To: Motor design
Subject: Small servo motor, kick-off

A builder of packaging machines needs a compact brushless servo motor for its indexing and cross-feed axes. It orders 5,000 a year under a framework contract, fits its own cables, and services machines at its customers' sites.

**Performance**
- 460 V class drives; 860 W at the shaft; 5,000 rpm top speed.
- 2.1 N m continuous at stall and 8.2 N m peak, for up to 0.4 s.
- Rated at 40 °C ambient, bolted to an aluminium plate 305 × 305 × 12.7 mm.
- Shaft position known within one turn at power-up. The drives read sine and cosine signals with a serial channel, and a thermal trip contact. No holding brake.

**Machine interfaces**
- Four M5 bolts on a 63 mm circle, 40 mm pilot.
- Couplings with a 9 mm bore and 3 mm keyway, on a shaft end 19 mm long.
- Separate power and feedback cables with M23 × 1 plugs. Each cable exit must turn by hand from facing the shaft to facing the rear.

**Loads and life**
- 250 N radial at the middle of the shaft end, with 80 N axial either way.
- Bearing fatigue life of 15,000 h at a mean 2,500 rpm.

**Room and mass**
- With both cables running forward: 65 mm wide, 110 mm high and 185 mm behind the mounting face.
- At most 2.2 kg, since some motors ride on moving slides.

**Environment and service**
- Dry indoor use with paper dust, IP50. No washdown.
- The position sensor must be replaceable from behind, with the motor still on its machine.

**Cost**
Works cost of €220 at this volume. Processes and suppliers are open.

The designer's answer:

**What the ratings ask**

860 W at 5,000 rpm is 1.64 N m, so the 2.1 N m at stall sizes the winding. The peak sizes the iron, the magnets and the torque joints inside the motor. The 63 mm bolt circle and the 65 mm width lead to a 55 mm square body.

**Getting 2.1 N m from a 55 mm square**

1. *Stator.* It is 50 outside, 30 inside and 76 long (217 sheets of 0.35). The stall torque then needs a gap shear of 2.1 / (π/2 × 0.030² × 0.076) = 19.5 kPa. That is high for a motor without a fan, so copper and magnets both have to work hard.

2. *Ten poles on twelve teeth.* Eight poles would also suit twelve coils, but their winding factor is 0.866 against 0.933. They would need 8% more current and 16% more copper loss. Each tooth carries one coil of 65 turns of 0.4 wire, four in series per phase. With 1.0 T fundamental in the gap from hot magnets, torque at 2.6 A crest is 1.5 × (2 × 260 × 0.933 × 0.015 × 0.076 × 1.0) × 2.6 = 2.16 N m.

3. *Rotor.* Thirty N50SH arcs, 3.5 thick, are glued to a one-piece C45 shaft that is also their back iron. At 5,000 rpm each 4.6 g arc pulls outward with 0.0046 × 524² × 0.0127 = 16 N. The glue carries that, and an aramid wrap holds an arc whose glue fails. Over the wrap the rotor is 29.2, so the running gap is 0.4. Cogging repeats every 6°, so three rows staggered by 2° cancel its main part.

**Getting the heat out**

4. *Loss.* Copper loss at stall is 3 × 1.84² × 6.24 Ω × 1.41 (hot) = 89 W, at 14.6 A/mm². That calls for close contact all the way out: epoxy round the coils and a stator shrunk into aluminium. I estimate 125 °C in the winding and 102 °C at the body on the stated plate.

5. *Shrink fit.* The seat is 0.08 tight. At 125 °C it keeps 0.08 − 50 × 11×10⁻⁶ × 105 = 0.02, so at nominal size it still grips; the tolerances of bore and stack, still to be set, may use up no more than that.

6. *Housing process.* A cast housing would need about 1° of draft. Over 85 mm that takes 1.5 off a wall only 2.5 thick at the flats. An extrusion in 6063-T6 has no draft and needs no casting tool, which helps the cost.

**Fitting two M23 exits within 185 mm**

7. *Place.* A connector section of its own would add at least the 25.7 width of a receptacle: 166 + 26 = 192, over the limit. The receptacles therefore sit above the encoder, in the same 34 mm of length. At 28.4 apart, their 25.8 barrels take 54.2 of the 55 width.

8. *Form.* Bought elbows lay the plugs flat, and the top comes to 97. Each turns 203° outward.

**Carrying the shaft loads**

9. *Front bearing.* Its centre is 20.5 from the load, and the bearing span is 107.5. The radial reaction is 250 × 128 / 107.5 = 298 N. Axial load is 80 plus 100 from the preload spring. The equivalent load is 0.56 × 298 + 1.7 × 180 = 473 N. A 6201 (about 7 kN) then gives some 21,000 h at 2,500 rpm. A 6001 (about 5.1 kN) gives about 8,400 h under the same equivalent load and loses.

10. *Rear bearing.* It has to pass through the 30 bore with the rotor, so a 6000, 26 outside, is chosen. It slides in its seat, because aluminium outgrows the shaft by 107.5 × 11×10⁻⁶ × 80 = 0.09 when warm. A wave spring takes that up.

11. *Shaft end.* In bending, the 9 mm root sees 250 × 9.5 / 71.6 = 33 MPa. At peak torque the 7.2 round left under the keyway, less its M3 hole, sees about 115 MPa. C45 yields at about 305 MPa, 176 in shear, so it carries both statically. Fatigue at the keyway and the sharp shoulder isn't worked out yet. The key is the limit: 8,200 / 4.5 / (1.2 × 12.5) = 121 MPa on its flank. I allow it 4.5 N m reversing.

12. *Flange screws.* The mounting bolts take the corners, so four M3 screws sit beside them, one to a side. At peak each must hold 8,200 / (4 × 27.7) = 74 N. Tightened to 1 N m it clamps with about 1,670 N, which is 250 N of friction at 0.15.

**Joining 24 coil ends**

13. Crimped splices would mean hand work on every motor. Instead the winder wraps each end on a pin moulded into the rear insulator. One ring board, soldered to the pins, makes the series and star connections. Two keyed headers on it stand in windows of the rear shield, so the elbows can be wired on the bench.

**Encoder, leads and dust**

14. A bought 36 mm absolute unit screws into a taper in the shaft, turned by a hex key from behind. Its eight leads end in a plug and are tied to its body, ahead of the cover's spigot. Three 135 °C switches in series, one on each phase, feed the trip contact.

15. The earth lead has its own screw on a bare face of the rear shield. O-rings close the body seams and the receptacle seats. At the shaft only the bearing's own seal keeps dust out, which suits IP50 and no more.

**How the pieces are made**

- Front shield, rear shield, rear cover: die-cast A380 with registers turned. Hubs, ribs and pockets come with the tool; the shape must have draft and even walls.
- Housing, encoder housing: extruded 6063-T6, sawn, bored, milled, painted.
- Laminations: M270-35A, stamped in a progressive die, bonded by their varnish.
- Slot liners and wedges: PET-based sheet, die-cut; the liners are folded hot.
- Insulators: moulded PPS-GF40. Connection board: FR4.
- Shaft: C45, turned, keyway milled, seats ground.
- Bought: bearings, magnets, encoder, receptacles, headers, switches, rings, screws, hot-surface sign.

**Order of assembly**

1. Bond the stack; fit liners and insulators; wind; push in the wedges; fit switches and board; solder.
2. Press pin and dowel into the housing, heat it, insert the stator to its shoulder, pot.
3. Fit the rear shield with its spring, using four M3 × 50 from the corner reliefs.
4. Glue and wrap the magnets, balance, press on the rear bearing. Fit the front bearing in its shield, then the shaft through it, then the circlip.
5. Guide the rotor in from the front and tighten the face screws.
6. Fit the encoder housing, receptacle flanges and wired elbows; plug in; screw down the earth.
7. Fit and align the encoder, tie its leads, close the cover, press in the key, stick on nameplate and sign.

For service, four cover screws open the rear. The leads' tie is cut first, since its head covers one of the encoder's screws, and is renewed afterwards. The encoder then comes out with its plug, two screws and a hex key.

**Check against the brief**

- 2.1 N m stall, 860 W, 5,000 rpm: not shown yet. The 2.16 N m is 3% over the need on an assumed 1.0 T, so the gap field has to be worked out before release; if it is weaker, the stack must grow. Holding the ratings at 40 °C is to be tested in a heat run. Back voltage at top speed is about 372 V with warm magnets and 400 V with cold ones, under 460; the winding's resistive and inductive drop comes on top and must be calculated too.
- 8.2 N m for 0.4 s: to be tested. At 11.3 A crest the winding gives 2.16 × 11.3 / 2.6 = 9.4 N m before saturation, and an estimated 8.4 with it, which the field calculation must confirm. At 8.0 A rms copper heats by about 28 K/s, or twice that in one phase with the shaft held, so 125 °C rises to about 147 °C.
- Peak through a plain keyed coupling: missed. It needs a clamping hub. The couplings are the buyer's, so I ask whether they clamp as well, with a grip good for 8.2 N m; until they are known to, the drive is limited to 4.5 N m.
- Position and trip signals: met, by an absolute encoder with sine, cosine and RS-485 and a normally closed contact. Which serial protocol the drives read has to be asked of the buyer.
- Bolt circle, pilot, shaft end, M23 threads: met (63, 40 j6, 9 k6 × 19, M23 × 1).
- Cable exits: met, 203° against 180°. Turned sideways, a nose reaches 51 from the centre line.
- Shaft loads: met statically; the shaft's fatigue sum is due before release, and may call for a fillet at the shoulder. Bearing fatigue life: met, about 21,000 h; grease life near 100 °C is to be tested.
- Room: met, 55 wide, 97 high, 166 long.
- 2.2 kg: met on estimate, 1.7 to 1.95 kg; to be weighed.
- IP50: to be tested.
- Encoder exchange from behind: met. The shaft must be held while the hex key turns, and the new encoder aligned to the rotor.
- €220: not costed. Castings, extrusions, the ring board and the bought encoder and receptacles serve it, but a costing must precede release.

Weak spots that stay open: the body runs only 8 K below the encoder's 110 °C limit, so a poorer mounting means derating. The encoder's own heat adds to that; if the heat run passes the limit, it takes a hotter-rated encoder. PET in the slots is near its heat limit, and would then give way to aramid. The housing wall thins to about 1.4 inside the bolt reliefs, where shrink stress needs checking before release and may demand a slimmer, longer stator, since the bolt circle fixes the reliefs. At 140 °C and peak current the magnets' corners may lose a little strength; if the field calculation shows it, they need a UH grade.

Nor do I accept an unmarked body at 102 °C, which burns whoever touches it. The rear cover therefore carries a hot-surface sign, 25 wide, which faces whoever comes to service the motor. The manual packed with each motor tells the machine builder to keep it out of reach, in free air, and to let it cool before service.

The manual also sets the drive's limit at 4.5 N m, and allows 8.2 only with couplings that clamp for it. That limit is a setting of the drive and isn't in the model that follows. I hold back the release until the manual is written and the open sums and tests are done; the couplings hold up only the use of more than 4.5 N m.

design.py (build123d, millimetres) builds the pieces and their assembly, and ends with product, the parts list, where each made piece names the folder of its shop programs. Its other words: bodies: what moves as one, the first standing still; joins: how the copies of a body hold; joints: a tree, each at 0 in the pose drawn; after: joints that move first; holds_by: the pair that keeps a setting, or hand, or load; flexible: thin and springy; cables: drawn only; order: each copy with the way it comes from, and how far; show: about six seconds of the product at work; stands: false if it is held, hung or bolted down; mounted: what a wall, door or bench holds; hosted: borne by the machine named in part_of; part_of: the larger machine; in_place: wound, tied or threaded where it sits; yearly: how many are made in a year; spec: the ratings, loads, sizes and flows of such a product; drives: what moves each axis; tools: tool points with their payload. Part 1 of 2:

FILE: design.py
"""Brushless servo motor: 55 mm frame, 12 slots, 10 poles, absolute encoder, two rotatable M23 receptacles."""
from functools import cache
from math import atan2, cos, degrees, hypot, radians, sin, tan

from build123d import *


# Body. Round pieces have the shaft along z, rising toward the rear, and y up; a station is a distance behind the mounting face.
FRAME, CORNER_R, SHARP_R = 55, 4.5, 1.5
HOUSING_AT, SHIELD_AT, CASE_AT, COVER_AT, REAR_AT = 8, 93, 117.5, 151.5, 166
HOUSING_L, SHIELD_L, CASE_L, COVER_L = SHIELD_AT - HOUSING_AT, CASE_AT - SHIELD_AT, COVER_AT - CASE_AT, REAR_AT - COVER_AT
LEAD_IN, BREAK, CAST_R = 0.5, 0.3, 0.6
SPIGOT_L, SPIGOT_PLAY, WALL = 5, 0.04, 3
SEAL_CORD, SEAL_DEPTH, SEAL_WIDTH, SEAL_LAND = 1.5, 1.2, 2, 1.5  # radial O-ring grooves
M3, M3_CLEAR, HEAD_BORE, HEAD_DEPTH = 3, 3.4, 5.8, 3.2
M3_DRILL, FACE_HOLE, SHIELD_HOLE, SEAT_HOLE, SHORT_HOLE = 2.5, (9, 10.5), (8.5, 10), (6.5, 8), (6, 7)  # M3 holes, tapped and drilled depths

# Mounting face to IEC 60072: flange 63, pilot 40 j6, holes for M5
BOLT_CIRCLE, BOLT_HOLE, PILOT_D, PILOT_H = 63, 5.8, 40, 2.5
RECESS_D, FLANGE_DRAFT = 24, 1.8
FACE_SCREW_OUT, FACE_SCREW_ASIDE = 23.8, 14.2
FACE_SCREWS = [(-FACE_SCREW_ASIDE, FACE_SCREW_OUT), (FACE_SCREW_OUT, FACE_SCREW_ASIDE), (FACE_SCREW_ASIDE, -FACE_SCREW_OUT), (-FACE_SCREW_OUT, -FACE_SCREW_ASIDE)]
FRONT_BEARING, FRONT_BEARING_AT = (12, 32, 10), 6  # 6201: bore, outside, width
FRONT_HUB_D, FRONT_HUB_END, FRONT_POCKET_D, FRONT_POCKET_AT, CORE_DRAFT = 37.2, 18.5, 44, 4, 3.5
SEAL_SEAT, SEAT_PLAY = 2, 0.02  # a bearing's outer ring beside its seal, and its play in the shield
BORE_RING_GROOVE, BORE_RING_T = (33.7, 1.3), 1.2  # DIN 472, 32

# Housing
GROOVE_AT, GROOVE_W, GROOVE_DEPTH = 9, 4, 1
RELIEF_FROM, RELIEF_R, RELIEF_L, RELIEF_BLEND = 17, 6, 36.5, 2.3  # room for an ISO 7089 M5 washer
TIE_SQUARE, TIE_HOLE, TIE_SINK = 46, 3.8, 4.5  # the four screws that draw the rear shield on
SHRINK_FIT, FRONT_BORE, STOP_RELIEF = 0.08, 48.8, (0.15, 0.8)  # the stator's seat still grips at 125 C, and ends at a shoulder with a relief
LIP_D, LIP_L, LIP_PLAY = 52.5, 3, 0.1  # the spigot for the rear shield; the stator swells it by 0.06 of its play
DOWEL, DOWEL_AT, DOWEL_IN, DOWEL_PLAY, DOWEL_ROOM = (3, 8), (24, -18), 4.5, 0.1, 4.2  # clocks the rear shield
STATOR_PIN, STATOR_PIN_AT, STATOR_PIN_TIP, NOTCH_W, NOTCH_FLOOR = (2, 3), 87, 24.1, 2.1, 23.8  # clocks the stator, from below; an oversize pin, pressed into H7
REAMED = 0.2  # left in a drilled hole for the reamer

# Stator; the stack is pressed to its length while its varnish cures, with a sheet more or less as the strip needs
STATOR_D, STATOR_BORE, STACK_AT, SHEET, SHEETS = 50, 30, 25.5, 0.35, 217
STACK_L = SHEET * SHEETS
STACK_END = STACK_AT + STACK_L
SLOTS, TOOTH_W, TIP_AT, YOKE_AT, SLOT_MOUTH = 12, 3.5, 15.7, 22.4, 2.4
SLOT_ANGLE = 360 / SLOTS
SLOT_SLOPE = tan(radians(SLOT_ANGLE / 2))
LINER_T, LINER_OVER, TIP_R = 0.2, 2, 0.2
SLOT_R, LINER_L = 2 * LINER_T, STACK_L + 2 * LINER_OVER
LANE, WEDGE_T, WEDGE_FROM, WEDGE_W, WEDGE_R = 1.4, 1, STATOR_BORE / 2, 7.8, 1  # the lane for a 1.2 winding needle, and the wedge that then parts the two coils of a slot
INSULATOR_D, INSULATOR_DRAFT, RIM_H, SADDLE_H, SADDLE_R, GUARD_H, GUARD_TO = 48.4, 0.6, 6.3, 2.6, 0.6, 4.4, 16.2
POST_W, POST_H, CLOCK_W, CLOCK_FROM, CLOCK_ANGLE = 4, 8.4, 2, 23.4, 285  # posts under the board, and the one that passes its notch
RIB_W, RIB_TO, RIB_IN = 2, 24.9, 2  # the rib that enters the stack's notch
# A coil side is 15.3 mm2 and would hold 71 turns of this wire, 0.46 over its grade 2 enamel; the 65 fill 70% of it
COIL_FROM, COIL_TO = TIP_AT + LINER_T, YOKE_AT - LINER_T
COIL_TURNS, COIL_WIRE, COIL_OHMS = 65, 0.4, 1.56
TERMINAL_D, TERMINAL_AT, TERMINAL_ASIDE, TERMINAL_IN, TAIL_OVER, WRAP_TURNS = 0.6, 23.2, 1.6, 2.5, 0.7, 3
TERMINALS = [(TERMINAL_AT, -TERMINAL_ASIDE), (TERMINAL_AT, TERMINAL_ASIDE)]
POTTING_H, POTTING_RIM, POTTING_D, POTTING_COVER = 5.9, (39.5, 7.5), 49.9, 1.4
BOARD_D, BOARD_BORE, BOARD_T, BOARD_AT = 48.8, 30.6, 1.6, STACK_END + POST_H
TAIL_HOLE, LEAD_HOLE, LEAD_R, THIN_WIRE, THICK_WIRE = 0.8, 1, 17.6, 0.8, 1.4
HEADER_PITCH, HEADER_W, HEADER_H, HEADER_WALL, HEADER_DEPTH, HEADER_PIN, MATED_H = 3, 4.4, 9.5, 0.7, 6, 0.8, 13.5
PHASE_HEADER, SWITCH_HEADER = (3, 45), (2, 135)  # ways, angle
SWITCH_SIZE, SWITCH_FROM, SWITCH_TEETH, SWITCH_ANGLES, LINK_D, LINK_H = (5.4, 13.5, 2.4), 16.3, (90, 210, 330), (116, 154), 1, 6.2
LUG_T, LUG_BARREL, LUG_L, LUG_H, WASHER_T, SLEEVE_WALL = 0.8, 2.2, 4.6, 4.5, 0.4, 0.4

# Ratings at 40 C, bolted to an aluminium plate 305 x 305 x 12.7 or its equal. Currents are crest values: 1.84 and 8.0 A rms.
# At the stall torque the copper loses 89 W and reaches 125 C, the body 102 C; at 860 W, copper, iron and bearings lose about as much.
# The peak is for a second, or half of that with the shaft held; from 125 C it ends under 160 C.
STALL_TORQUE, PEAK_TORQUE, TOP_SPEED, STALL_AMPS, PEAK_AMPS, TRIP_C = 2.1, 8.2, 5000, 2.6, 11.3, 135

# Shaft end: 9 k6, key to DIN 6885 in a P9 keyway, centre hole tapped M3. The key alone bears 4.5 N m reversing; the full peak needs a clamping hub.
SHAFT_D, SHAFT_OUT, KEY_W, KEY_L, KEYWAY_DEPTH, KEY_ANGLE = 9, 19, 3, 14, 1.8, -35
KEYWAY_W, END_SINK, END_TAPPED, END_DRILLED = KEY_W - 0.03, 4.3, 9, 11
# Rotor
K6, LIGHT_FIT = 0.006, 0.02
COLLAR_D, NECK_D, SHAFT_END = 16.5, 13, 124
SHAFT_RING_GROOVE, SHAFT_RING_T = (11.5, 1.1), 1  # DIN 471, 12
TAPER_D, TAPER_L, M4, M4_DRILL, M4_TAPPED, M4_DRILLED = 5.5, 4.5, 4, 3.3, 12.5, 15  # the encoder's 1:3 taper
CORE_D, CORE_RIM_D, CORE_OVER = 21.8, 25, 2
CORE_AT, CORE_L = STACK_AT - CORE_OVER, 80
POLES, ROWS, STAGGER, MAGNET_ARC, MAGNET_L, MAGNET_T, MAGNET_EDGE, GLUE = 10, 3, 2, 33, 25.3, 3.5, 3.1, 0.02
WRAP_T, PUTTY_R = 0.2, 9.6

# Rear shield, from its front face
SHIELD_DRAFT, ROOM_D, ROOM_L, FACE_SEAL_DEPTH = 1, 50.3, 21.5, 0.8
REAR_BEARING, REAR_BEARING_AT = (10, 26, 8), SHIELD_AT + ROOM_L  # 6000
SPRING_ROOM, SPRING_T, SPRING_W, REAR_HUB_D, REAR_HUB_BORE, REAR_HUB_END = 2, 0.4, 3.4, 30.6, 19, 33.5
BOSS_D, ENCODER_CIRCLE, EARTH_R, EARTH_H, EARTH_FACE, EARTH_CAST = 6, 38, 19.5, 30.5, 7, 31
BOSSES = [(ENCODER_CIRCLE / 2, 0), (-ENCODER_CIRCLE / 2, 0)]
WINDOW_W, WINDOW_L, WINDOW_CORNER = 5.4, 12.4, 2
SHIELD_POCKET, POCKET_WALL = (27, (15, 17.5), 17.5, 2.3), 2.1  # cored corners: inner radius, where they begin, depth, draft
ENCODER_AT, EARTH_AT = SHIELD_AT + REAR_HUB_END, SHIELD_AT + EARTH_H

# Encoder housing and cover
CASE_BORE, SPIGOT_BORE, CASE_SCREWS, CASE_SINK = 46, 41, (47, 29), 4.2
COVER_DRAFT, COVER_EDGE = 1.3, 1
COVER_SCREWS, COVER_WELL, COVER_SINK, COVER_CORE_DRAFT = (40, 44), 6.8, 9.2, 2.5
COVER_POCKET, COVER_POCKET_AT = (3.8, 9.5), (46.6, 24)  # cored beside the wells: across and deep, and their pattern
PLATE_SIZE, PLATE_R, SIGN_REACH = (26, 40, 0.2), 2, 16

# Encoder, from its seat
ENCODER_D, ENCODER_FROM, ENCODER_TO, ENCODER_SHAFT, ENCODER_THREAD, COUPLING_T = 36, 4.5, 28.5, 6, 6, 0.5
ENCODER_SOCKET = (3, 3.5)  # hexagon in the shaft's rear end: across flats, deep
PLUG_SIZE, PLUG_R, PLUG_ANGLE, PLUG_DEPTH, PLUG_PITCH, WIRE_FLAT = (3.2, 11.5, 5), 11, 125, 3, 1.25, 16.4
STRAP_AT, STRAP_W, STRAP_T, STRAP_HEAD = 143, 2.5, 1, (3.2, 4.4)  # the tie lies ahead of the cover's spigot, so that the encoder floats free
BUNDLE_FROM, BUNDLE_PITCH = -4, 0.85  # the leads on the encoder's flat, under the receptacle's opening

# Receptacles: z up from the seat, the nose toward -y; thread M23 x 1, flange for a 20 H11 opening
SWIVEL_AT, SWIVEL_GAP, SEAT_D, SEAT_DEPTH, SEAT_SCREWS = (CASE_AT + COVER_AT) / 2, 28.4, 20, 10, 19.8
BASE_W, BASE_FLANGE, BASE_BLOCK, BASE_H, PASSAGE_D, PIVOT_D, PIVOT_H = 25.7, 3.5, 9.5, 11, 17, 19, 17
NOSE_H, BARREL_D, CROWN_H, CROWN_W, NECK_OD, SKIRT_H, BARREL_L = 28, 25.8, 13.2, 11, 22, 16, 22.5
CROWN_SLOPE, CROWN_SCREW, CROWN_RING, PAD_SIZE, PAD_AT, PAD_FLOOR = 2, 7.5, -3.5, (6.5, 8), 11.5, 12
SNAP_WIRE, SNAP_AT = 0.8, 14.5  # the ring that keeps the elbow on its flange
NOSE_D, NOSE_L, NOSE_TIP_D, NOSE_BORE, NOSE_TAIL, NOSE_STEP = 23, 37, 21.7, 20, (21, 14), (18.4, 27)
NOSE_GROOVE, POWER_THREAD_TO, FEEDBACK_THREAD_TO = (20.6, 24, 26.3), 34, 36
POWER_FLOOR, FEEDBACK_FACE, PIN_FROM, PIN_TO, PIN_COLLAR = 22, 29.5, 12, 35.5, 20
PHASE_PIN_TO, EARTH_PIN_TO = 35, 36.5  # earth makes first and breaks last
POWER_BACK, FEEDBACK_BACK = 8, 13  # the power insert stands 4 behind its crimps: 5.5 of air and creepage to the shell
CODING_W, CODING_H, CODING_PLAY = 1.6, 0.8, 0.05  # polarising ribs
EARTH_SPRING_W, EARTH_SPRING_T, EARTH_SPRING_AT, EARTH_SPRING_L = 1.6, 0.25, 17, 5
POWER_PINS = {"A": (-6.2, -0.9), "B": (-3, 4.5), "C": (3, 4.5), "D": (6.2, -0.9)}
BRAKE_PINS, SPARE_PLACES = [(0, -0.8), (0, -4.3)], [(-3.6, -5.2), (3.6, -5.2), (0, 2.2)]
OUTER_PINS, INNER_PINS, FEEDBACK_USED = (6.3, 11), (3.2, 5), (1, 2, 3, 4, 5, 6, 11, 12, 13, 14)
INSERT_D, PLUG_SEAL = 16.4, (16, NOSE_BORE, 2.5)
SWIVEL_IN, SWIVEL_OUT = 23, 203  # at both ends the barrel comes up to its neighbour


def polar(r, angle):
    return r * cos(radians(angle)), r * sin(radians(angle))


def lean(depth, draft):
    return depth * tan(radians(draft))


def half_section(*points):
    """A turned outline as (radius, z), to be revolved about z."""
    with BuildSketch(Plane.XZ) as outline:
        Polygon(*points, align=None)
    return outline.sketch


def square(z, radius=CORNER_R):
    """The body's section at z."""
    with BuildSketch(Plane.XY.offset(z)) as outline:
        RectangleRounded(FRAME, FRAME, radius)
    return outline.sketch


def spigot(d, root, way):
    """A spigot's outside from its root to its tip, with O-ring groove and lead-in."""
    r, floor = (d - SPIGOT_PLAY) / 2, d / 2 - SEAL_DEPTH
    steps = [(r, 0), (r, SEAL_LAND), (floor, SEAL_LAND), (floor, SEAL_LAND + SEAL_WIDTH), (r, SEAL_LAND + SEAL_WIDTH), (r, SPIGOT_L - LEAD_IN), (r - BREAK, SPIGOT_L)]
    return [(radius, root + way * z) for radius, z in steps]


def chamfered_bore(d, length):
    r = d / 2
    return half_section((0, 0), (r + BREAK, 0), (r, LEAD_IN), (r, length - LEAD_IN), (r + BREAK, length), (0, length))


def blind_hole(d, drill, tapped, drilled):
    """A tapped or reamed hole with its drill's point, from z = 0 down."""
    with BuildPart() as hole:
        revolve(half_section((0, 0), (d / 2, 0), (d / 2, -tapped), (drill / 2, -tapped), (drill / 2, -drilled), (0, -drilled - 0.3 * drill)), Axis.Z)
    return hole.part


def pocket_outline(z, inner, start, inset):
    from_x, from_y = start
    with BuildSketch(Plane.XY.offset(z)) as outline:
        with Locations((from_x + inset, from_y + inset)):
            Rectangle(FRAME / 2 - POCKET_WALL - from_x - 2 * inset, FRAME / 2 - POCKET_WALL - from_y - 2 * inset, align=(Align.MIN, Align.MIN))
        Circle(inner + inset, mode=Mode.SUBTRACT)
        fillet(outline.vertices(), 1.3 - 0.7 * inset)
    return outline.sketch


def corner_cores(over=0):
    """Four drafted pockets that take the lumps out of the rear shield's corners; they pass beside the encoder housing's screws."""
    inner, start, depth, draft = SHIELD_POCKET
    with BuildPart() as cores:
        loft([pocket_outline(SHIELD_L - d, inner, start, lean(d, draft)) for d in (-over, depth)], ruled=True)
        fillet(cores.faces().sort_by(Axis.Z)[0].edges(), CAST_R)
        mirror(about=Plane.YZ)
        mirror(about=Plane.XZ)
    return cores.part


# ---- Body

def front_pocket():
    """The cored ring between the spigot and the bearing hub."""
    top, outer, hub = HOUSING_AT + SPIGOT_L, FRONT_POCKET_D / 2, FRONT_HUB_D / 2
    with BuildPart() as pocket:
        revolve(half_section((hub + lean(FRONT_HUB_END - FRONT_POCKET_AT, CORE_DRAFT), FRONT_POCKET_AT), (outer - lean(top - FRONT_POCKET_AT, CORE_DRAFT), FRONT_POCKET_AT),
                             (outer, top), (hub + lean(FRONT_HUB_END - top, CORE_DRAFT), top)), Axis.Z)
        fillet(pocket.edges().group_by(Axis.Z)[0].filter_by(GeomType.CIRCLE), 0.9)
    return pocket.part


def front_hub():
    top = HOUSING_AT + SPIGOT_L
    with BuildPart() as hub:
        revolve(half_section((0, top), (FRONT_HUB_D / 2 + lean(FRONT_HUB_END - top, CORE_DRAFT), top), (FRONT_HUB_D / 2, FRONT_HUB_END), (0, FRONT_HUB_END)), Axis.Z)
    return hub.part


def make_front_shield():
    _, seat_d, seat_w = FRONT_BEARING
    seat, seat_end, groove = (seat_d + SEAT_PLAY) / 2, FRONT_BEARING_AT + seat_w, BORE_RING_GROOVE[0] / 2
    with BuildPart() as shield:
        extrude(square(HOUSING_AT), -HOUSING_AT, taper=FLANGE_DRAFT)
        # Pilot, spigot and bearing hub
        revolve(half_section((0, -PILOT_H), (PILOT_D / 2 - BREAK, -PILOT_H), (PILOT_D / 2, BREAK - PILOT_H), (PILOT_D / 2, 0), (0, 0)), Axis.Z)
        revolve(half_section((0, HOUSING_AT), *spigot(FRONT_BORE, HOUSING_AT, 1), (0, HOUSING_AT + SPIGOT_L)), Axis.Z)
        add(front_pocket(), mode=Mode.SUBTRACT)
        add(front_hub())
        # Seal recess, bearing seat G6 and ring groove
        revolve(half_section((0, -PILOT_H), (RECESS_D / 2 + BREAK, -PILOT_H), (RECESS_D / 2, BREAK - PILOT_H), (RECESS_D / 2, FRONT_BEARING_AT), (seat, FRONT_BEARING_AT),
                             (seat, seat_end), (groove, seat_end), (groove, seat_end + BORE_RING_GROOVE[1]), (seat, seat_end + BORE_RING_GROOVE[1]),
                             (seat, FRONT_HUB_END - BREAK), (seat + BREAK, FRONT_HUB_END), (0, FRONT_HUB_END)), Axis.Z, mode=Mode.SUBTRACT)
        with PolarLocations(BOLT_CIRCLE / 2, 4, 45):
            Hole(BOLT_HOLE / 2)
        with Locations(*[Pos(x, y) * Rot(180, 0, 0) for x, y in FACE_SCREWS]):
            CounterBoreHole(M3_CLEAR / 2, HEAD_BORE / 2, HEAD_DEPTH)
    return shield.part


def housing_section():
    """The extrusion, without its bore."""
    with BuildSketch() as section:
        RectangleRounded(FRAME, FRAME, CORNER_R)
        with GridLocations(FRAME, 2 * GROOVE_AT, 2, 2):
            RectangleRounded(2 * GROOVE_DEPTH, GROOVE_W, 0.5, mode=Mode.SUBTRACT)
    return section.sketch


def corner_reliefs():
    """Room for the mounting bolts, blended into its end."""
    with BuildPart() as reliefs:
        with BuildSketch():
            with GridLocations(2 * RELIEF_FROM + FRAME / 2 + 5, 2 * RELIEF_FROM + FRAME / 2 + 5, 2, 2):
                RectangleRounded(FRAME / 2 + 5, FRAME / 2 + 5, RELIEF_R)
        extrude(amount=RELIEF_L)
        fillet(reliefs.edges().group_by(Axis.Z)[-1], RELIEF_BLEND)
    return reliefs.part


def make_housing():
    tapped, reliefs = blind_hole(M3, M3_DRILL, *FACE_HOLE), corner_reliefs()
    dowel_hole = blind_hole(DOWEL[0] - LIGHT_FIT, DOWEL[0] - REAMED, DOWEL_IN, DOWEL_IN + 1.5)
    front, seat, lip, stop, end = FRONT_BORE / 2, (STATOR_D - SHRINK_FIT) / 2, (LIP_D - LIP_PLAY) / 2, STACK_AT - HOUSING_AT, HOUSING_L + LIP_L
    deep, wide = STOP_RELIEF
    with BuildPart() as housing:
        extrude(housing_section(), HOUSING_L)
        revolve(half_section((0, HOUSING_L), (lip, HOUSING_L), (lip, end - LEAD_IN), (lip - BREAK, end), (0, end)), Axis.Z)
        # Front register, shoulder with its relief, stator seat
        revolve(half_section((0, 0), (front + BREAK, 0), (front, LEAD_IN), (front, stop), (seat + deep, stop), (seat + deep, stop + wide), (seat, stop + wide),
                             (seat, end - LEAD_IN), (seat + BREAK, end), (0, end)), Axis.Z, mode=Mode.SUBTRACT)
        # The tie screws' heads sink into the reliefs' ends
        add(reliefs, mode=Mode.SUBTRACT)
        with Locations(Pos(0, 0, RELIEF_L) * Rot(180, 0, 0)):
            with GridLocations(TIE_SQUARE, TIE_SQUARE, 2, 2):
                CounterBoreHole(TIE_HOLE / 2, HEAD_BORE / 2, TIE_SINK)
        with Locations(*[Pos(x, y) * Rot(180, 0, 0) for x, y in FACE_SCREWS]):
            add(tapped, mode=Mode.SUBTRACT)
        with Locations((*DOWEL_AT, HOUSING_L)):
            add(dowel_hole, mode=Mode.SUBTRACT)
        with Locations(Pos(0, -FRAME / 2, STATOR_PIN_AT - HOUSING_AT) * Rot(90, 0, 0)):
            Hole(STATOR_PIN[0] / 2, WALL)
    return housing.part


def rear_hub(top):
    """The bearing hub, with two ribs for the encoder's coupling screws and a lower one for the earth screw."""
    grown = lambda height: lean(height - SHIELD_L, CORE_DRAFT)
    with BuildPart() as hub:
        with BuildSketch(Plane.XY.offset(SHIELD_L)):
            Circle(REAR_HUB_D / 2 + grown(REAR_HUB_END))
        extrude(amount=top - SHIELD_L, taper=CORE_DRAFT)
        with BuildSketch(Plane.XY.offset(SHIELD_L)):
            for boss in BOSSES:
                SlotCenterPoint(Vector(boss) * 0.75, boss, BOSS_D + 2 * grown(REAR_HUB_END))
        extrude(amount=top - SHIELD_L, taper=CORE_DRAFT)
        with BuildSketch(Plane.XY.offset(SHIELD_L)):
            SlotCenterPoint((0, 0.75 * ENCODER_CIRCLE / 2), (0, ENCODER_CIRCLE / 2), BOSS_D + 2 * grown(REAR_HUB_END))
        extrude(amount=EARTH_CAST - SHIELD_L, taper=CORE_DRAFT)
    return hub.part


def cast_corners(edges):
    """The rear shield's inside corners that stay as cast: the foot of hub, ribs and spigot."""
    return [edge for edge in edges.filter_by_position(Axis.Z, SHIELD_L - 0.01, SHIELD_L + 0.01) if hypot((edge @ 0.5).X, (edge @ 0.5).Y) < SPIGOT_BORE / 2]


def make_rear_shield():
    _, seat_d, seat_w = REAR_BEARING
    seat, floor, register, room, step = (seat_d + SEAT_PLAY) / 2, ROOM_L + seat_w + SPRING_ROOM, LIP_D / 2, ROOM_D / 2, LIP_L + FACE_SEAL_DEPTH
    tapped, short, groove = blind_hole(M3, M3_DRILL, *SHIELD_HOLE), blind_hole(M3, M3_DRILL, *SHORT_HOLE), spigot(CASE_BORE, SHIELD_L, 1)[2:4]
    slip = blind_hole(DOWEL[0] + DOWEL_PLAY, DOWEL[0] + DOWEL_PLAY, DOWEL_ROOM / 2, DOWEL_ROOM)
    with BuildPart() as shield:
        extrude(square(0), SHIELD_L, taper=SHIELD_DRAFT)
        # Spigot for the encoder housing, bearing hub and bosses
        revolve(half_section(*spigot(CASE_BORE, SHIELD_L, 1), (SPIGOT_BORE / 2, SHIELD_L + SPIGOT_L), (SPIGOT_BORE / 2 - lean(SPIGOT_L, CORE_DRAFT), SHIELD_L)), Axis.Z)
        add(rear_hub(REAR_HUB_END))
        revolve(half_section(*groove, (FRAME / 2, groove[1][1]), (FRAME / 2, groove[0][1])), Axis.Z, mode=Mode.SUBTRACT)
        # Register on the housing's spigot with the O-ring at its end, room that clears the stator, sliding bearing seat
        revolve(half_section((0, 0), (register + BREAK, 0), (register, LEAD_IN), (register, step), (room, step), (room, ROOM_L), (seat + BREAK, ROOM_L), (seat, ROOM_L + BREAK),
                             (seat, floor), (REAR_HUB_BORE / 2, floor), (REAR_HUB_BORE / 2, REAR_HUB_END), (0, REAR_HUB_END)), Axis.Z, mode=Mode.SUBTRACT)
        fillet(cast_corners(shield.edges()), CAST_R)
        # Windows for the stator's two headers
        with BuildSketch(Plane.XY.offset(ROOM_L)):
            with Locations(*[Rot(0, 0, angle) * Pos(LEAD_R, 0) for _, angle in (PHASE_HEADER, SWITCH_HEADER)]):
                RectangleRounded(WINDOW_W, WINDOW_L, WINDOW_CORNER)
        extrude(amount=REAR_HUB_END - ROOM_L, mode=Mode.SUBTRACT)
        add(corner_cores(), mode=Mode.SUBTRACT)
        with Locations(Rot(180, 0, 0)):
            with GridLocations(TIE_SQUARE, TIE_SQUARE, 2, 2):
                add(tapped, mode=Mode.SUBTRACT)
        with Locations(Pos(*DOWEL_AT) * Rot(180, 0, 0)):
            add(slip, mode=Mode.SUBTRACT)
        with Locations((0, 0, SHIELD_L)):
            with GridLocations(*CASE_SCREWS, 2, 2):
                add(tapped, mode=Mode.SUBTRACT)
        with Locations(*[(x, y, REAR_HUB_END) for x, y in BOSSES]):
            add(tapped, mode=Mode.SUBTRACT)
        # Earth point, spot-faced and left bare
        with Locations((0, EARTH_R, EARTH_H)):
            Cylinder(EARTH_FACE / 2, 1, align=(Align.CENTER, Align.CENTER, Align.MIN), mode=Mode.SUBTRACT)
            add(short, mode=Mode.SUBTRACT)
    return shield.part


def case_section():
    """The encoder housing's extrusion, without its bore."""
    with BuildSketch() as section:
        RectangleRounded(FRAME, FRAME, SHARP_R)
    return section.sketch


def make_encoder_housing():
    tapped, short = blind_hole(M3, M3_DRILL, *SEAT_HOLE), blind_hole(M3, M3_DRILL, *SHORT_HOLE)
    with BuildPart() as case:
        extrude(case_section(), CASE_L)
        revolve(chamfered_bore(CASE_BORE, CASE_L), Axis.Z, mode=Mode.SUBTRACT)
        # Its own screws, sunk under the cover, and the cover's
        with Locations((0, 0, CASE_L)):
            with GridLocations(*CASE_SCREWS, 2, 2):
                CounterBoreHole(M3_CLEAR / 2, HEAD_BORE / 2, CASE_SINK)
            with GridLocations(*COVER_SCREWS, 2, 2):
                add(short, mode=Mode.SUBTRACT)
        # Receptacle seats, left bare
        with Locations(Plane((0, FRAME / 2, CASE_L / 2), x_dir=(1, 0, 0), z_dir=(0, 1, 0))):
            with GridLocations(SWIVEL_GAP, 0, 2, 1):
                Hole(SEAT_D / 2, SEAT_DEPTH)
                with GridLocations(SEAT_SCREWS, SEAT_SCREWS, 2, 2):
                    add(tapped, mode=Mode.SUBTRACT)
    return case.part


def cover_cores(over=0):
    """The room round the encoder, and a pocket on each side of each screw's well."""
    floor, (d, deep) = COVER_L - WALL, COVER_POCKET
    with BuildPart() as pocket:
        revolve(half_section((0, -over), (d / 2 + lean(over, COVER_CORE_DRAFT), -over), (d / 2 - lean(deep, COVER_CORE_DRAFT), deep), (0, deep)), Axis.Z)
        fillet(pocket.edges().group_by(Axis.Z)[-1], CAST_R)
    with BuildPart() as cores:
        revolve(half_section((0, -SPIGOT_L), (SPIGOT_BORE / 2, -SPIGOT_L), (SPIGOT_BORE / 2 - lean(floor + SPIGOT_L, COVER_CORE_DRAFT), floor), (0, floor)), Axis.Z)
        fillet(cores.edges().group_by(Axis.Z)[-1], 1.5)
        for pattern in (COVER_POCKET_AT, COVER_POCKET_AT[::-1]):
            with GridLocations(*pattern, 2, 2):
                add(pocket.part)
    return cores.part


def make_rear_cover():
    with BuildPart() as cover:
        extrude(square(0), COVER_L, taper=COVER_DRAFT)
        fillet(cover.edges().group_by(Axis.Z)[-1], COVER_EDGE)
        revolve(half_section((0, 0), *spigot(CASE_BORE, 0, -1), (0, -SPIGOT_L)), Axis.Z)
        add(cover_cores(), mode=Mode.SUBTRACT)
        # The screws' wells take the lumps out of the corners
        with Locations((0, 0, COVER_L)):
            with GridLocations(*COVER_SCREWS, 2, 2):
                CounterBoreHole(M3_CLEAR / 2, COVER_WELL / 2, COVER_SINK)
    return cover.part


def make_nameplate():
    with BuildPart() as plate:
        with BuildSketch():
            RectangleRounded(*PLATE_SIZE[:2], PLATE_R)
        extrude(amount=PLATE_SIZE[2])
    return plate.part


def make_warning_sign():
    """A triangle with its point up, 25 wide over its rounded corners."""
    with BuildPart() as sign:
        extrude(rounded_polygon([(*polar(SIGN_REACH, angle), PLATE_R) for angle in (90, 210, 330)]), PLATE_SIZE[2], dir=(0, 0, 1))
    return sign.part


# ---- Stator

def both_sides(half):
    """A slot's outline (x, y, radius) from the half beside the tooth on +x, mirrored in the slot's middle."""
    c, s = polar(1, SLOT_ANGLE)
    return half + [(x * c + y * s, x * s - y * c, r) for x, y, r in half[-2::-1]]


def slot_side(x, gap):
    """At x along a tooth, the edge of a gap that lies about the slot's middle."""
    return x * SLOT_SLOPE - gap / 2 / cos(radians(SLOT_ANGLE / 2))


def slot_outline():
    edge = lambda x: (x, slot_side(x, SLOT_MOUTH))
    return both_sides([(*edge(STATOR_BORE / 2 - 2), 0), (*edge(TIP_AT), TIP_R), (TIP_AT, TOOTH_W / 2, SLOT_R), (YOKE_AT, TOOTH_W / 2, SLOT_R), (YOKE_AT, YOKE_AT * SLOT_SLOPE, SLOT_R)])


def notch_outline(out):
    """The key notch behind the lowest tooth, open to the radius out."""
    return [(-NOTCH_W / 2, -out, 0), (NOTCH_W / 2, -out, 0), (NOTCH_W / 2, -NOTCH_FLOOR, TIP_R), (-NOTCH_W / 2, -NOTCH_FLOOR, TIP_R)]


def liner_line(inset):
    """The liner's outer face, or its inner face at one thickness; its lips cover the tooth tips, up to the needle's lane."""
    front, back, side, bend = TIP_AT + inset, YOKE_AT - inset, TOOTH_W / 2 + inset, SLOT_R - inset
    return both_sides([(front, slot_side(TIP_AT, LANE), 0), (front, side, bend), (back, side, bend), (back, back * SLOT_SLOPE, bend)])


def rounded_polygon(corners):
    with BuildSketch() as outline:
        Polygon(*[c[:2] for c in corners], align=None)
        for x, y, r in corners:
            if r:
                fillet(outline.vertices().sort_by_distance((x, y, 0))[0], r)
    return outline.sketch


@cache
def lamination_section():
    slot, notch = rounded_polygon(slot_outline()), rounded_polygon(notch_outline(STATOR_D / 2 + 1))
    with BuildSketch() as section:
        Circle(STATOR_D / 2)
        Circle(STATOR_BORE / 2, mode=Mode.SUBTRACT)
        with PolarLocations(0, SLOTS):
            add(slot, mode=Mode.SUBTRACT)
        add(notch, mode=Mode.SUBTRACT)
    return section.sketch


def make_lamination():
    with BuildPart() as sheet:
        extrude(lamination_section(), SHEET, dir=(0, 0, 1))
    return sheet.part


@cache
def make_slot_liner():
    with BuildPart() as liner:
        extrude(rounded_polygon(liner_line(0) + liner_line(LINER_T)[::-1]), LINER_L, dir=(0, 0, 1))
    return liner.part


@cache
def make_slot_wedge():
    """It stands in the middle of a slot, on +x, and closes the gap between the liner's lips."""
    with BuildPart() as wedge:
        with BuildSketch(Plane.XZ):
            with Locations((WEDGE_FROM, 0)):
                RectangleRounded(WEDGE_W, LINER_L, WEDGE_R, align=(Align.MIN, Align.MIN))
        extrude(amount=WEDGE_T / 2, both=True)
    return wedge.part


def insulator_rim(height):
    with BuildPart() as rim:
        with BuildSketch():
            Circle(INSULATOR_D / 2)
        extrude(amount=height, taper=INSULATOR_DRAFT)
        with BuildSketch():
            RegularPolygon(YOKE_AT, SLOTS, major_radius=False, rotation=SLOT_ANGLE / 2)
        extrude(amount=height, taper=-INSULATOR_DRAFT, mode=Mode.SUBTRACT)
    return rim.part


@cache
def plain_insulator():
    """A rim on the yoke, a rounded saddle on each tooth between the liners' ends, and a guard that keeps the turns out of the bore."""
    rim = insulator_rim(RIM_H)
    with BuildPart() as tooth:
        with BuildSketch():
            Rectangle(GUARD_TO, TOOTH_W, align=(Align.MIN, Align.CENTER))
            Circle(STATOR_BORE / 2, mode=Mode.SUBTRACT)
        extrude(amount=GUARD_H, taper=INSULATOR_DRAFT)
        with BuildSketch(Plane.YZ.offset(TIP_AT - 0.2)) as saddle:
            Rectangle(TOOTH_W, SADDLE_H, align=(Align.CENTER, Align.MIN))
            fillet(saddle.vertices().group_by(Axis.Y)[-1], SADDLE_R)
        extrude(amount=YOKE_AT - TIP_AT + 0.7)
    with BuildPart() as insulator:
        add(rim)
        with PolarLocations(0, SLOTS):
            add(tooth.part)
    return insulator.part


@cache
def make_end_insulator():
    """The front insulator: a flat behind each tooth, level with the notch's floor, passes the stator pin whichever way it is put on."""
    plain = plain_insulator()
    with BuildPart() as insulator:
        add(plain)
        with BuildSketch():
            RegularPolygon(NOTCH_FLOOR, SLOTS, major_radius=False, rotation=SLOT_ANGLE / 2)
        extrude(amount=RIM_H, taper=INSULATOR_DRAFT, mode=Mode.INTERSECT)
    return insulator.part


@cache
def make_terminal_insulator():
    """The rear insulator: a rib keys it to the stack, the terminal pins are moulded into its rim, and its posts carry and clock the board."""
    plain, tall = plain_insulator(), insulator_rim(POST_H + BOARD_T)
    with BuildPart() as posts:
        with BuildSketch(Plane.XY.offset(RIM_H)):
            with PolarLocations(YOKE_AT, SLOTS, SLOT_ANGLE / 2):
                Rectangle(2 * WALL, POST_W)
        extrude(amount=POST_H - RIM_H)
        with BuildSketch(Plane.XY.offset(POST_H).rotated((0, 0, CLOCK_ANGLE))):
            with Locations((CLOCK_FROM, 0)):
                Rectangle(WALL, CLOCK_W, align=(Align.MIN, Align.CENTER))
        extrude(amount=BOARD_T)
        add(tall, mode=Mode.INTERSECT)
    with BuildPart() as insulator:
        add(plain)
        add(posts.part)
        with BuildSketch():
            with Locations((0, -NOTCH_FLOOR - 0.05)):
                Rectangle(RIB_W, RIB_TO - NOTCH_FLOOR - 0.05, align=(Align.CENTER, Align.MAX))
        extrude(amount=RIB_IN, both=True)
        with BuildSketch(Plane.XY.offset(RIM_H)):
            with Locations(*terminal_places()):
                Circle(TERMINAL_D / 2)
        extrude(amount=-TERMINAL_IN, mode=Mode.SUBTRACT)
    return insulator.part


def terminal_places():
    return [Rot(0, 0, k * SLOT_ANGLE) * Pos(*place) for k in range(SLOTS) for place in TERMINALS]


@cache
def make_terminal_pin():
    """From the rim's top, z = 0."""
    r, top = TERMINAL_D / 2, POST_H - RIM_H + BOARD_T + TAIL_OVER
    with BuildPart() as pin:
        revolve(half_section((0, -TERMINAL_IN), (r, -TERMINAL_IN), (r, top - LEAD_IN), (r / 3, top), (0, top)), Axis.Z)
    return pin.part


def coil_build(x):
    """How thick the turns lie on a tooth at x."""
    return slot_side(x, LANE) - TOOTH_W / 2 - LINER_T


def coil_turn(x, build):
    with BuildSketch(Plane.YZ.offset(x)) as turn:
        RectangleRounded(TOOTH_W + 2 * (LINER_T + build), STACK_L + 2 * (SADDLE_H + build), SADDLE_R + build)
    return turn.sketch


@cache
def coil_envelope():
    """A coil about the stack's middle, with its window filled; its two ends cross the rim and are wrapped round their pins."""
    rise, rim = COIL_TO - COIL_WIRE, STACK_L / 2 + RIM_H
    with BuildPart() as coil:
        loft([coil_turn(x, coil_build(x)) for x in (COIL_FROM, COIL_TO)], ruled=True)
        for x, y in TERMINALS:
            with Locations((rise, y, rim + COIL_WIRE)):
                Box(COIL_WIRE, COIL_WIRE, RIM_H - SADDLE_H, align=(Align.CENTER, Align.CENTER, Align.MAX))  # square wire
                Box(x - rise, COIL_WIRE, COIL_WIRE, align=(Align.MIN, Align.CENTER, Align.MAX))
            with Locations((x, y, rim)):
                Cylinder(TERMINAL_D / 2 + COIL_WIRE, WRAP_TURNS * COIL_WIRE, align=(Align.CENTER, Align.CENTER, Align.MIN))
    return coil.part


def make_coil():
    envelope, corner = coil_envelope(), SLOT_R - LINER_T
    window = ((COIL_FROM, corner), (COIL_FROM + corner, 0), (COIL_TO - corner, 0), (COIL_TO, corner))
    with BuildPart() as coil:
        add(envelope)
        loft([coil_turn(x, build) for x, build in window], ruled=True, mode=Mode.SUBTRACT)
        Box(2 * GUARD_TO, TOOTH_W, STACK_L + 2 * GUARD_H, mode=Mode.SUBTRACT)
        with BuildSketch(Plane.XY.offset(STACK_L / 2 + RIM_H)):
            with Locations(*TERMINALS):
                Circle((TERMINAL_D + GLUE) / 2)
        extrude(amount=WRAP_TURNS * COIL_WIRE, mode=Mode.SUBTRACT)
    return coil.part


@cache
def make_thermal_switch():
    """From the stack's rear face: three switches in series, each flat on a coil end of its own phase; the two free leads rise through the board."""
    first, last = SWITCH_ANGLES
    crown = Pos(SWITCH_FROM, 0, SADDLE_H + coil_build(SWITCH_FROM)) * Rot(0, -SLOT_ANGLE / 2, 0)
    with BuildPart() as switch:
        for angle in SWITCH_TEETH:
            with BuildSketch(Rot(0, 0, angle) * crown):
                RectangleRounded(*SWITCH_SIZE[:2], 1, align=(Align.MIN, Align.CENTER))
            extrude(amount=SWITCH_SIZE[2])
        # The leads between them are drawn as one arc
        with BuildSketch(Plane.XZ.rotated((0, 0, last - 2))):
            with Locations((LEAD_R, LINK_H)):
                Circle(LINK_D / 2)
        revolve(axis=Axis.Z, revolution_arc=360 - (last - first) + 4)
        with BuildSketch(Plane.XY.offset(LINK_H)):
            with Locations(*[polar(LEAD_R, angle) for angle in SWITCH_ANGLES]):
                Circle(THIN_WIRE / 2)
        extrude(amount=POST_H - LINK_H + BOARD_T + TAIL_OVER)
    return switch.part


def header_pins(ways):
    return [(LEAD_R, (k - (ways - 1) / 2) * HEADER_PITCH) for k in range(ways)]


def header_outline(ways, z, wall=0):
    """A header's outside on +x; with a wall, its pocket, which has one corner filled so that the plug goes in one way only."""
    with BuildSketch(Plane.XY.offset(z)) as outline:
        with Locations((LEAD_R, 0)):
            Rectangle(HEADER_W - 2 * wall, ways * HEADER_PITCH + 1 - 2 * wall)
        if wall:
            chamfer(outline.vertices().group_by(Axis.X)[0].sort_by(Axis.Y)[0], 1)
    return outline.sketch


def make_header(ways):
    """It stands on the board, z = 0."""
    with BuildPart() as header:
        extrude(header_outline(ways, 0), HEADER_H)
        extrude(header_outline(ways, HEADER_H, HEADER_WALL), -HEADER_DEPTH, mode=Mode.SUBTRACT)
        with BuildSketch():
            with Locations(*header_pins(ways)):
                Circle(HEADER_PIN / 2)
        extrude(amount=-BOARD_T - TAIL_OVER)
    return header.part


def make_header_plug(ways):
    with BuildPart() as plug:
        extrude(header_outline(ways, HEADER_H), MATED_H - HEADER_H)
        extrude(header_outline(ways, HEADER_H, HEADER_WALL - LIGHT_FIT / 2), BREAK - HEADER_DEPTH)
    return plug.part


def board_outline():
    with BuildSketch() as outline:
        Circle(BOARD_D / 2)
        Circle(BOARD_BORE / 2, mode=Mode.SUBTRACT)
        with Locations(Rot(0, 0, CLOCK_ANGLE) * Pos(CLOCK_FROM - CLOCK_W / 2 + 0.3, 0)):
            SlotOverall(2 * WALL, CLOCK_W + 0.2, align=(Align.MIN, Align.CENTER), mode=Mode.SUBTRACT)
    return outline.sketch


def make_connection_board():
    with BuildPart() as board:
        with BuildSketch():
            add(board_outline())
            with Locations(*terminal_places()):
                Circle(TAIL_HOLE / 2, mode=Mode.SUBTRACT)
            with Locations(*[Rot(0, 0, angle) * Pos(*pin) for ways, angle in (PHASE_HEADER, SWITCH_HEADER) for pin in header_pins(ways)]):
                Circle(LEAD_HOLE / 2, mode=Mode.SUBTRACT)
            with Locations(*[polar(LEAD_R, angle) for angle in SWITCH_ANGLES]):
                Circle(LEAD_HOLE / 2, mode=Mode.SUBTRACT)
        extrude(amount=BOARD_T)
    return board.part


def make_potting():
    """The resin round both coil ends, between the coils, and all round the board with its live joints; from the stack's front face."""
    bore, front, rear, board = STATOR_BORE / 2 + 0.05, FRONT_BORE / 2, POTTING_D / 2, STACK_L + POST_H
    top, plate, iron = board + BOARD_T + POTTING_COVER, board_outline(), lamination_section()
    liner, wedge, coil, pin, switch = make_slot_liner(), make_slot_wedge(), coil_envelope(), make_terminal_pin(), make_thermal_switch()
    front_insulator, rear_insulator = make_end_insulator(), make_terminal_insulator()
    headers = [(make_header(ways), angle) for ways, angle in (PHASE_HEADER, SWITCH_HEADER)]
    with BuildPart() as potting:
        revolve(half_section((bore, -POTTING_H), (POTTING_RIM[0] / 2, -POTTING_H), (POTTING_RIM[0] / 2, -POTTING_RIM[1]), (front, -POTTING_RIM[1]), (front, 0),
                             (NOTCH_FLOOR - 0.2, 0), (NOTCH_FLOOR - 0.2, STACK_L), (rear, STACK_L), (rear, top), (bore, top)), Axis.Z)
        extrude(iron, STACK_L, dir=(0, 0, 1), mode=Mode.SUBTRACT)
        with Locations(Rot(180, 0, 0)):
            add(front_insulator, mode=Mode.SUBTRACT)
        with Locations((0, 0, STACK_L)):
            add(rear_insulator, mode=Mode.SUBTRACT)
        for shape, z, angle in ((coil, STACK_L / 2, 0), (liner, -LINER_OVER, 0), (wedge, -LINER_OVER, SLOT_ANGLE / 2)):
            with Locations((0, 0, z)):
                with PolarLocations(0, SLOTS, angle):
                    add(shape, mode=Mode.SUBTRACT)
        with Locations((0, 0, STACK_L)):
            add(switch, mode=Mode.SUBTRACT)
        with Locations(*[place * Pos(0, 0, STACK_L + RIM_H) for place in terminal_places()]):
            add(pin, mode=Mode.SUBTRACT)
        with BuildSketch(Plane.XY.offset(board)):
            add(plate)
        extrude(amount=BOARD_T, mode=Mode.SUBTRACT)
        for header, angle in headers:
            with Locations(Pos(0, 0, board + BOARD_T) * Rot(0, 0, angle)):
                add(header, mode=Mode.SUBTRACT)
    return potting.part


# ---- Rotor

def shaft_steps():
    """The shaft's diameters, each with the station at which it ends."""
    front_d, _, front_w = FRONT_BEARING
    return [(SHAFT_D + K6, 0), (front_d + K6, FRONT_BEARING_AT + front_w), (COLLAR_D, CORE_AT), (CORE_RIM_D, STACK_AT), (CORE_D, CORE_AT + CORE_L),
            (NECK_D, REAR_BEARING_AT), (REAR_BEARING[0] + K6, SHAFT_END)]


def keyway_outline(width):
    """Open at the shaft's end, round at the other; on the keyway's floor."""
    with BuildSketch(Plane((SHAFT_D / 2 - KEYWAY_DEPTH, 0, -SHAFT_OUT), x_dir=(0, 0, 1), z_dir=(1, 0, 0))) as outline:
        SlotOverall(2 * KEY_L, width)
        split(bisect_by=Plane.YZ)
    return outline.sketch


def make_shaft():
    """Its thick middle is the magnets' back iron, and the rim their stop."""
    (end, _), (front, collar_at), (collar, _), (rim, _), (seat, seat_end), (neck, _), (rear, _) = [(d / 2, z) for d, z in shaft_steps()]
    groove, groove_at = SHAFT_RING_GROOVE[0] / 2, FRONT_BEARING_AT - SHAFT_RING_GROOVE[1]
    centre_hole, encoder_hole = blind_hole(M3, M3_DRILL, END_TAPPED, END_DRILLED), blind_hole(M4, M4_DRILL, M4_TAPPED, M4_DRILLED)
    with BuildPart() as shaft:
        revolve(half_section((0, -SHAFT_OUT), (end - BREAK, -SHAFT_OUT), (end, BREAK - SHAFT_OUT), (end, 0), (front - LEAD_IN, 0), (front, LEAD_IN),
                             (front, groove_at), (groove, groove_at), (groove, FRONT_BEARING_AT), (front, FRONT_BEARING_AT), (front, collar_at),
                             (collar, collar_at), (collar, CORE_AT), (rim - BREAK, CORE_AT), (rim, CORE_AT + BREAK), (rim, STACK_AT), (seat, STACK_AT),
                             (seat, seat_end - BREAK), (seat - BREAK, seat_end), (neck, seat_end), (neck, REAR_BEARING_AT),
                             (rear, REAR_BEARING_AT), (rear, SHAFT_END - LEAD_IN), (rear - LEAD_IN, SHAFT_END), (0, SHAFT_END)), Axis.Z)
        with Locations(Pos(0, 0, -SHAFT_OUT) * Rot(180, 0, 0)):
            add(centre_hole, mode=Mode.SUBTRACT)
            Cone(0, END_SINK / 2, END_SINK / 2, align=(Align.CENTER, Align.CENTER, Align.MAX), mode=Mode.SUBTRACT)
        with Locations((0, 0, SHAFT_END)):
            add(encoder_hole, mode=Mode.SUBTRACT)
            Cone(M4 / 2, TAPER_D / 2, TAPER_L, align=(Align.CENTER, Align.CENTER, Align.MAX), mode=Mode.SUBTRACT)
        extrude(keyway_outline(KEYWAY_W), KEY_W, dir=(1, 0, 0), mode=Mode.SUBTRACT)
    return shaft.part


def make_key():
    with BuildPart() as key:
        extrude(keyway_outline(KEY_W), KEY_W, dir=(1, 0, 0))
        chamfer(key.edges().group_by(Axis.X)[-1], 0.2)
    return key.part


def make_magnet():
    inner, edge, half = CORE_D / 2 + GLUE, CORE_D / 2 + MAGNET_EDGE, MAGNET_ARC / 2
    with BuildPart() as magnet:
        with BuildSketch():
            with BuildLine():
                seat = CenterArc((0, 0), inner, -half, MAGNET_ARC)
                crown = ThreePointArc(polar(edge, -half), (CORE_D / 2 + MAGNET_T, 0), polar(edge, half))
                Line(seat @ 0, crown @ 0)
                Line(seat @ 1, crown @ 1)
            make_face()
        extrude(amount=MAGNET_L, dir=(0, 0, 1))
    return magnet.part


def make_ring(bore, outside, width):
    with BuildPart() as ring:
        with BuildSketch():
            Circle(outside / 2)
            Circle(bore / 2, mode=Mode.SUBTRACT)
        extrude(amount=width)
    return ring.part


def magnet_places():
    """Three rows, each turned on from the last against cogging."""
    return [Rot(0, 0, (row - 1) * STAGGER + k * 360 / POLES) * Pos(0, 0, row * MAGNET_L) for row in range(ROWS) for k in range(POLES)]


def make_rotor_wrap():
    """Yarn and resin lie on the magnets' crowns and fill the hollows between them."""
    sleeve, magnet = make_ring(CORE_D + 2 * MAGNET_EDGE - 0.6, CORE_D + 2 * (MAGNET_T + WRAP_T), ROWS * MAGNET_L), make_magnet()
    with BuildPart() as wrap:
        add(sleeve)
        with Locations(*magnet_places()):
            add(magnet, mode=Mode.SUBTRACT)
    return wrap.part


def make_balance_putty():
    with BuildPart() as putty:
        Cone(1, 0.6, 0.8, align=(Align.CENTER, Align.CENTER, Align.MIN))
    return putty.part


# ---- Bearings, rings, seals and screws

def bearing_rounds(bearing):
    """Radii of the inner ring's land, the balls' path and the outer ring's land, and of a ball."""
    bore, outside, _ = bearing
    depth = (outside - bore) / 2
    return bore / 2 + 0.32 * depth, bore / 2 + depth / 2, outside / 2 - 0.3 * depth, 0.28 * depth


def make_inner_ring(bearing):
    bore, _, w = bearing
    land, path, _, ball = bearing_rounds(bearing)
    with BuildPart() as ring:
        revolve(half_section((bore / 2 + BREAK, 0), (land, 0), (land, w), (bore / 2 + BREAK, w), (bore / 2, w - BREAK), (bore / 2, BREAK)), Axis.Z)
        with Locations((0, 0, w / 2)):
            Torus(path, ball + 0.01, mode=Mode.SUBTRACT)
    return ring.part


def make_outer_ring(bearing):
    """With a seat for a seal in each face."""
    _, d, w = bearing
    _, path, land, ball = bearing_rounds(bearing)
    seat = d / 2 - SEAL_SEAT
    with BuildPart() as ring:
        revolve(half_section((land, 1), (seat, 1), (seat, 0), (d / 2 - BREAK, 0), (d / 2, BREAK), (d / 2, w - BREAK), (d / 2 - BREAK, w), (seat, w), (seat, w - 1), (land, w - 1)), Axis.Z)
        with Locations((0, 0, w / 2)):
            Torus(path, ball)  # the row of balls as one ring
    return ring.part


def make_bearing_seal(bearing):
    return make_ring(2 * bearing_rounds(bearing)[0] + 0.1, bearing[1] - 2 * SEAL_SEAT, 1 - BREAK)


def make_circlip(groove_d, width, thickness):
    """A retaining ring with two eyes; width is positive on a shaft and negative in a bore."""
    eye_r = groove_d / 2 + 0.85 * width
    with BuildPart() as clip:
        with BuildSketch():
            Circle(max(groove_d / 2, groove_d / 2 + width))
            with Locations(*[polar(eye_r, -90 + side * degrees(2.4 / eye_r)) for side in (-1, 1)]):
                Circle(1.4)
                Circle(0.6, mode=Mode.SUBTRACT)
            Circle(min(groove_d / 2, groove_d / 2 + width), mode=Mode.SUBTRACT)
            Rectangle(1.6, groove_d, align=(Align.CENTER, Align.MAX), mode=Mode.SUBTRACT)
        extrude(amount=thickness)
    return clip.part


def make_wave_spring():
    """Drawn 0.1 into the bearing and 0.1 into the seat's floor."""
    crest, outside = SPRING_ROOM + 0.1 - SPRING_T, REAR_BEARING[1] - 0.2
    wave = [(k * 5.7, crest if k % 2 else -0.1) for k in range(-3, 4)]  # four waves round the ring, drawn as straight ones
    with BuildPart() as spring:
        with BuildSketch(Plane.XZ):
            with BuildLine():
                low = Spline(*wave, tangents=[(1, 0)] * len(wave))
                high = Spline(*[(x, z + SPRING_T) for x, z in wave], tangents=[(1, 0)] * len(wave))
                Line(low @ 0, high @ 0)
                Line(low @ 1, high @ 1)
            make_face()
        extrude(amount=outside, both=True)
        with BuildSketch(Plane.XY.offset(-1)):
            Circle(outside / 2)
            Circle(outside / 2 - SPRING_W, mode=Mode.SUBTRACT)
        extrude(amount=SPRING_ROOM + 2, mode=Mode.INTERSECT)
    return spring.part


def make_o_ring(bore, cord):
    with BuildPart() as ring:
        Torus((bore + cord) / 2, cord / 2)
    return ring.part

def make_screw(length, button=False):
    """M3 socket screw to ISO 4762, or button head to ISO 7380."""
    head = [(2.85, 0), (2.85, 0.25), (2.6, 0.66), (1.2, 1.65)] if button else [(2.75, 0), (2.75, 2.7), (2.5, 3)]
    top = head[-1][1]
    with BuildPart() as screw:
        revolve(half_section((0, -length), (M3 / 2 - 0.35, -length), (M3 / 2, 0.35 - length), (M3 / 2, 0), *head, (0, top)), Axis.Z)
        with BuildSketch(Plane.XY.offset(top)):
            RegularPolygon(1 if button else 1.25, 6, major_radius=False)
        extrude(amount=-0.55 * top, mode=Mode.SUBTRACT)
    return screw.part


def make_dowel(d, length):
    """In the form of ISO 2338."""
    with BuildPart() as pin:
        Cylinder(d / 2, length, align=(Align.CENTER, Align.CENTER, Align.MIN))
        chamfer(pin.edges().filter_by(GeomType.CIRCLE), d / 10)
    return pin.part


def make_earth_lug():
    """Its barrel is bent up beside the screw."""
    with BuildPart() as lug:
        with BuildSketch():
            Circle(2.8)
            Rectangle(LUG_L, 2, align=(Align.MIN, Align.CENTER))
            Circle(1.6, mode=Mode.SUBTRACT)
        extrude(amount=LUG_T)
        with BuildSketch():
            with Locations((LUG_L, 0)):
                Circle(LUG_BARREL / 2)
        extrude(amount=LUG_H)
    return lug.part


def make_earth_washer():
    """DIN 6798 A, pressed flat."""
    with BuildPart() as washer:
        with BuildSketch():
            Circle(3)
            Circle(1.6, mode=Mode.SUBTRACT)
            with PolarLocations(3, 9):
                Rectangle(1.4, 0.3, mode=Mode.SUBTRACT)
        extrude(amount=WASHER_T)
    return washer.part


def make_earth_sleeve():
    """Shrunk over the lug's barrel, which ends at z = 0, and the lead."""
    barrel, wire, lap = (LUG_BARREL + GLUE) / 2, THICK_WIRE / 2, 2.5
    with BuildPart() as sleeve:
        revolve(half_section((barrel, -lap), (barrel + SLEEVE_WALL, -lap), (barrel + SLEEVE_WALL, 0), (wire + SLEEVE_WALL, 1), (wire + SLEEVE_WALL, lap), (wire, lap), (wire, 0), (barrel, 0)), Axis.Z)
    return sleeve.part


# ---- Encoder

def plug_outline(z, tight=0):
    """One corner is cut off, so that the plug goes in one way only."""
    with BuildSketch(Plane.XY.offset(z).rotated((0, 0, PLUG_ANGLE))) as outline:
        with Locations((PLUG_R, 0)):
            Rectangle(PLUG_SIZE[0] + tight, PLUG_SIZE[1] + tight)
        chamfer(outline.vertices().group_by(Axis.X)[0].sort_by(Axis.Y)[0], 1)
    return outline.sketch


def make_encoder_body():
    with BuildPart() as body:
        with BuildSketch(Plane.XY.offset(ENCODER_FROM)):
            Circle(ENCODER_D / 2)
            with Locations(*BOSSES):
                Circle(HEAD_BORE / 2 + 0.3, mode=Mode.SUBTRACT)
        extrude(amount=ENCODER_TO - ENCODER_FROM)
        # Spring coupling
        with Locations(*BOSSES):
            Box(BOSS_D + 1, BOSS_D + 1, COUPLING_T, align=(Align.CENTER, Align.CENTER, Align.MIN))
            Hole(M3_CLEAR / 2, COUPLING_T)
        with GridLocations(ENCODER_CIRCLE - BOSS_D - 1 - COUPLING_T, 0, 2, 1):
            Box(COUPLING_T, BOSS_D + 1, ENCODER_FROM, align=(Align.CENTER, Align.CENTER, Align.MIN))
        Hole(ENCODER_SHAFT / 2 + 0.03)
        # Socket, and a flat for the leads
        extrude(plug_outline(ENCODER_TO), -PLUG_DEPTH, mode=Mode.SUBTRACT)
        with Locations(Rot(0, 0, PLUG_ANGLE) * Pos(WIRE_FLAT, 0, ENCODER_FROM)):
            Box(3, ENCODER_D, ENCODER_TO, align=(Align.MIN, Align.CENTER, Align.MIN), mode=Mode.SUBTRACT)
    return body.part


def make_encoder_shaft():
    """From the motor shaft's end: thread, taper and journal; a hex key turns it from behind, with only the cover off."""
    back, tip = ENCODER_AT + ENCODER_TO - LEAD_IN - SHAFT_END, -TAPER_L - ENCODER_THREAD
    with BuildPart() as shaft:
        revolve(half_section((0, tip), (M4 / 2, tip), (M4 / 2, -TAPER_L), (TAPER_D / 2, 0), (TAPER_D / 2, 2), (ENCODER_SHAFT / 2, 2), (ENCODER_SHAFT / 2, back), (0, back)), Axis.Z)
        with BuildSketch(Plane.XY.offset(back)):
            RegularPolygon(ENCODER_SOCKET[0] / 2, 6, major_radius=False)
        extrude(amount=-ENCODER_SOCKET[1], mode=Mode.SUBTRACT)
    return shaft.part


def make_encoder_plug():
    with BuildPart() as plug:
        extrude(plug_outline(ENCODER_TO - PLUG_DEPTH, LIGHT_FIT), PLUG_SIZE[2])
    return plug.part


def make_cable_tie():
    """Round the encoder, over the leads on its flat; its head lies in a screw's notch."""
    with BuildPart() as tie:
        with BuildSketch():
            Circle(ENCODER_D / 2 + STRAP_T)
            Circle(ENCODER_D / 2, mode=Mode.SUBTRACT)
            with Locations((-(ENCODER_D + STRAP_T) / 2 + 0.1, 0)):
                Rectangle(*STRAP_HEAD)
        extrude(amount=STRAP_W)
    return tie.part


# ---- Receptacles

NOSE = Plane.XZ.shift_origin((0, 0, NOSE_H)).location  # z along the nose, from the swivel's axis


def make_receptacle_base():
    with BuildPart() as base:
        with BuildSketch():
            RectangleRounded(BASE_W, BASE_W, (BASE_W - SEAT_SCREWS) / 2)
        extrude(amount=BASE_BLOCK)
        with BuildSketch(Plane.XY.offset(BASE_FLANGE)):
            with GridLocations(SEAT_SCREWS + 4, SEAT_SCREWS + 4, 2, 2):
                RectangleRounded(10.4, 10.4, 3.2)
        extrude(amount=BASE_BLOCK, mode=Mode.SUBTRACT)
        revolve(half_section((0, -1), (SEAT_D / 2 - 0.1, -1), (SEAT_D / 2 - 0.1, BASE_BLOCK), (BASE_W / 2 - 0.3, BASE_BLOCK), (BASE_W / 2 - 0.3, BASE_H - 0.5), (BASE_W / 2 - 0.8, BASE_H),
                             (PIVOT_D / 2, BASE_H), (PIVOT_D / 2, PIVOT_H - 1), (PIVOT_D / 2 - LEAD_IN, PIVOT_H), (0, PIVOT_H)), Axis.Z)
        with Locations((0, 0, SNAP_AT)):
            Torus(PIVOT_D / 2, SNAP_WIRE / 2 + 0.01, mode=Mode.SUBTRACT)
        with BuildSketch(Plane.XY.offset(BASE_BLOCK)):
            with GridLocations(SEAT_SCREWS, SEAT_SCREWS, 2, 2):
                Circle(3.2)
        extrude(amount=BASE_H, mode=Mode.SUBTRACT)
        revolve(half_section((10.4, 0), (11.7, 0), (11.7, FACE_SEAL_DEPTH), (10.4, FACE_SEAL_DEPTH)), Axis.Z, mode=Mode.SUBTRACT)
        Hole(PASSAGE_D / 2)
        with GridLocations(SEAT_SCREWS, SEAT_SCREWS, 2, 2):
            Hole(1.6)
    return base.part
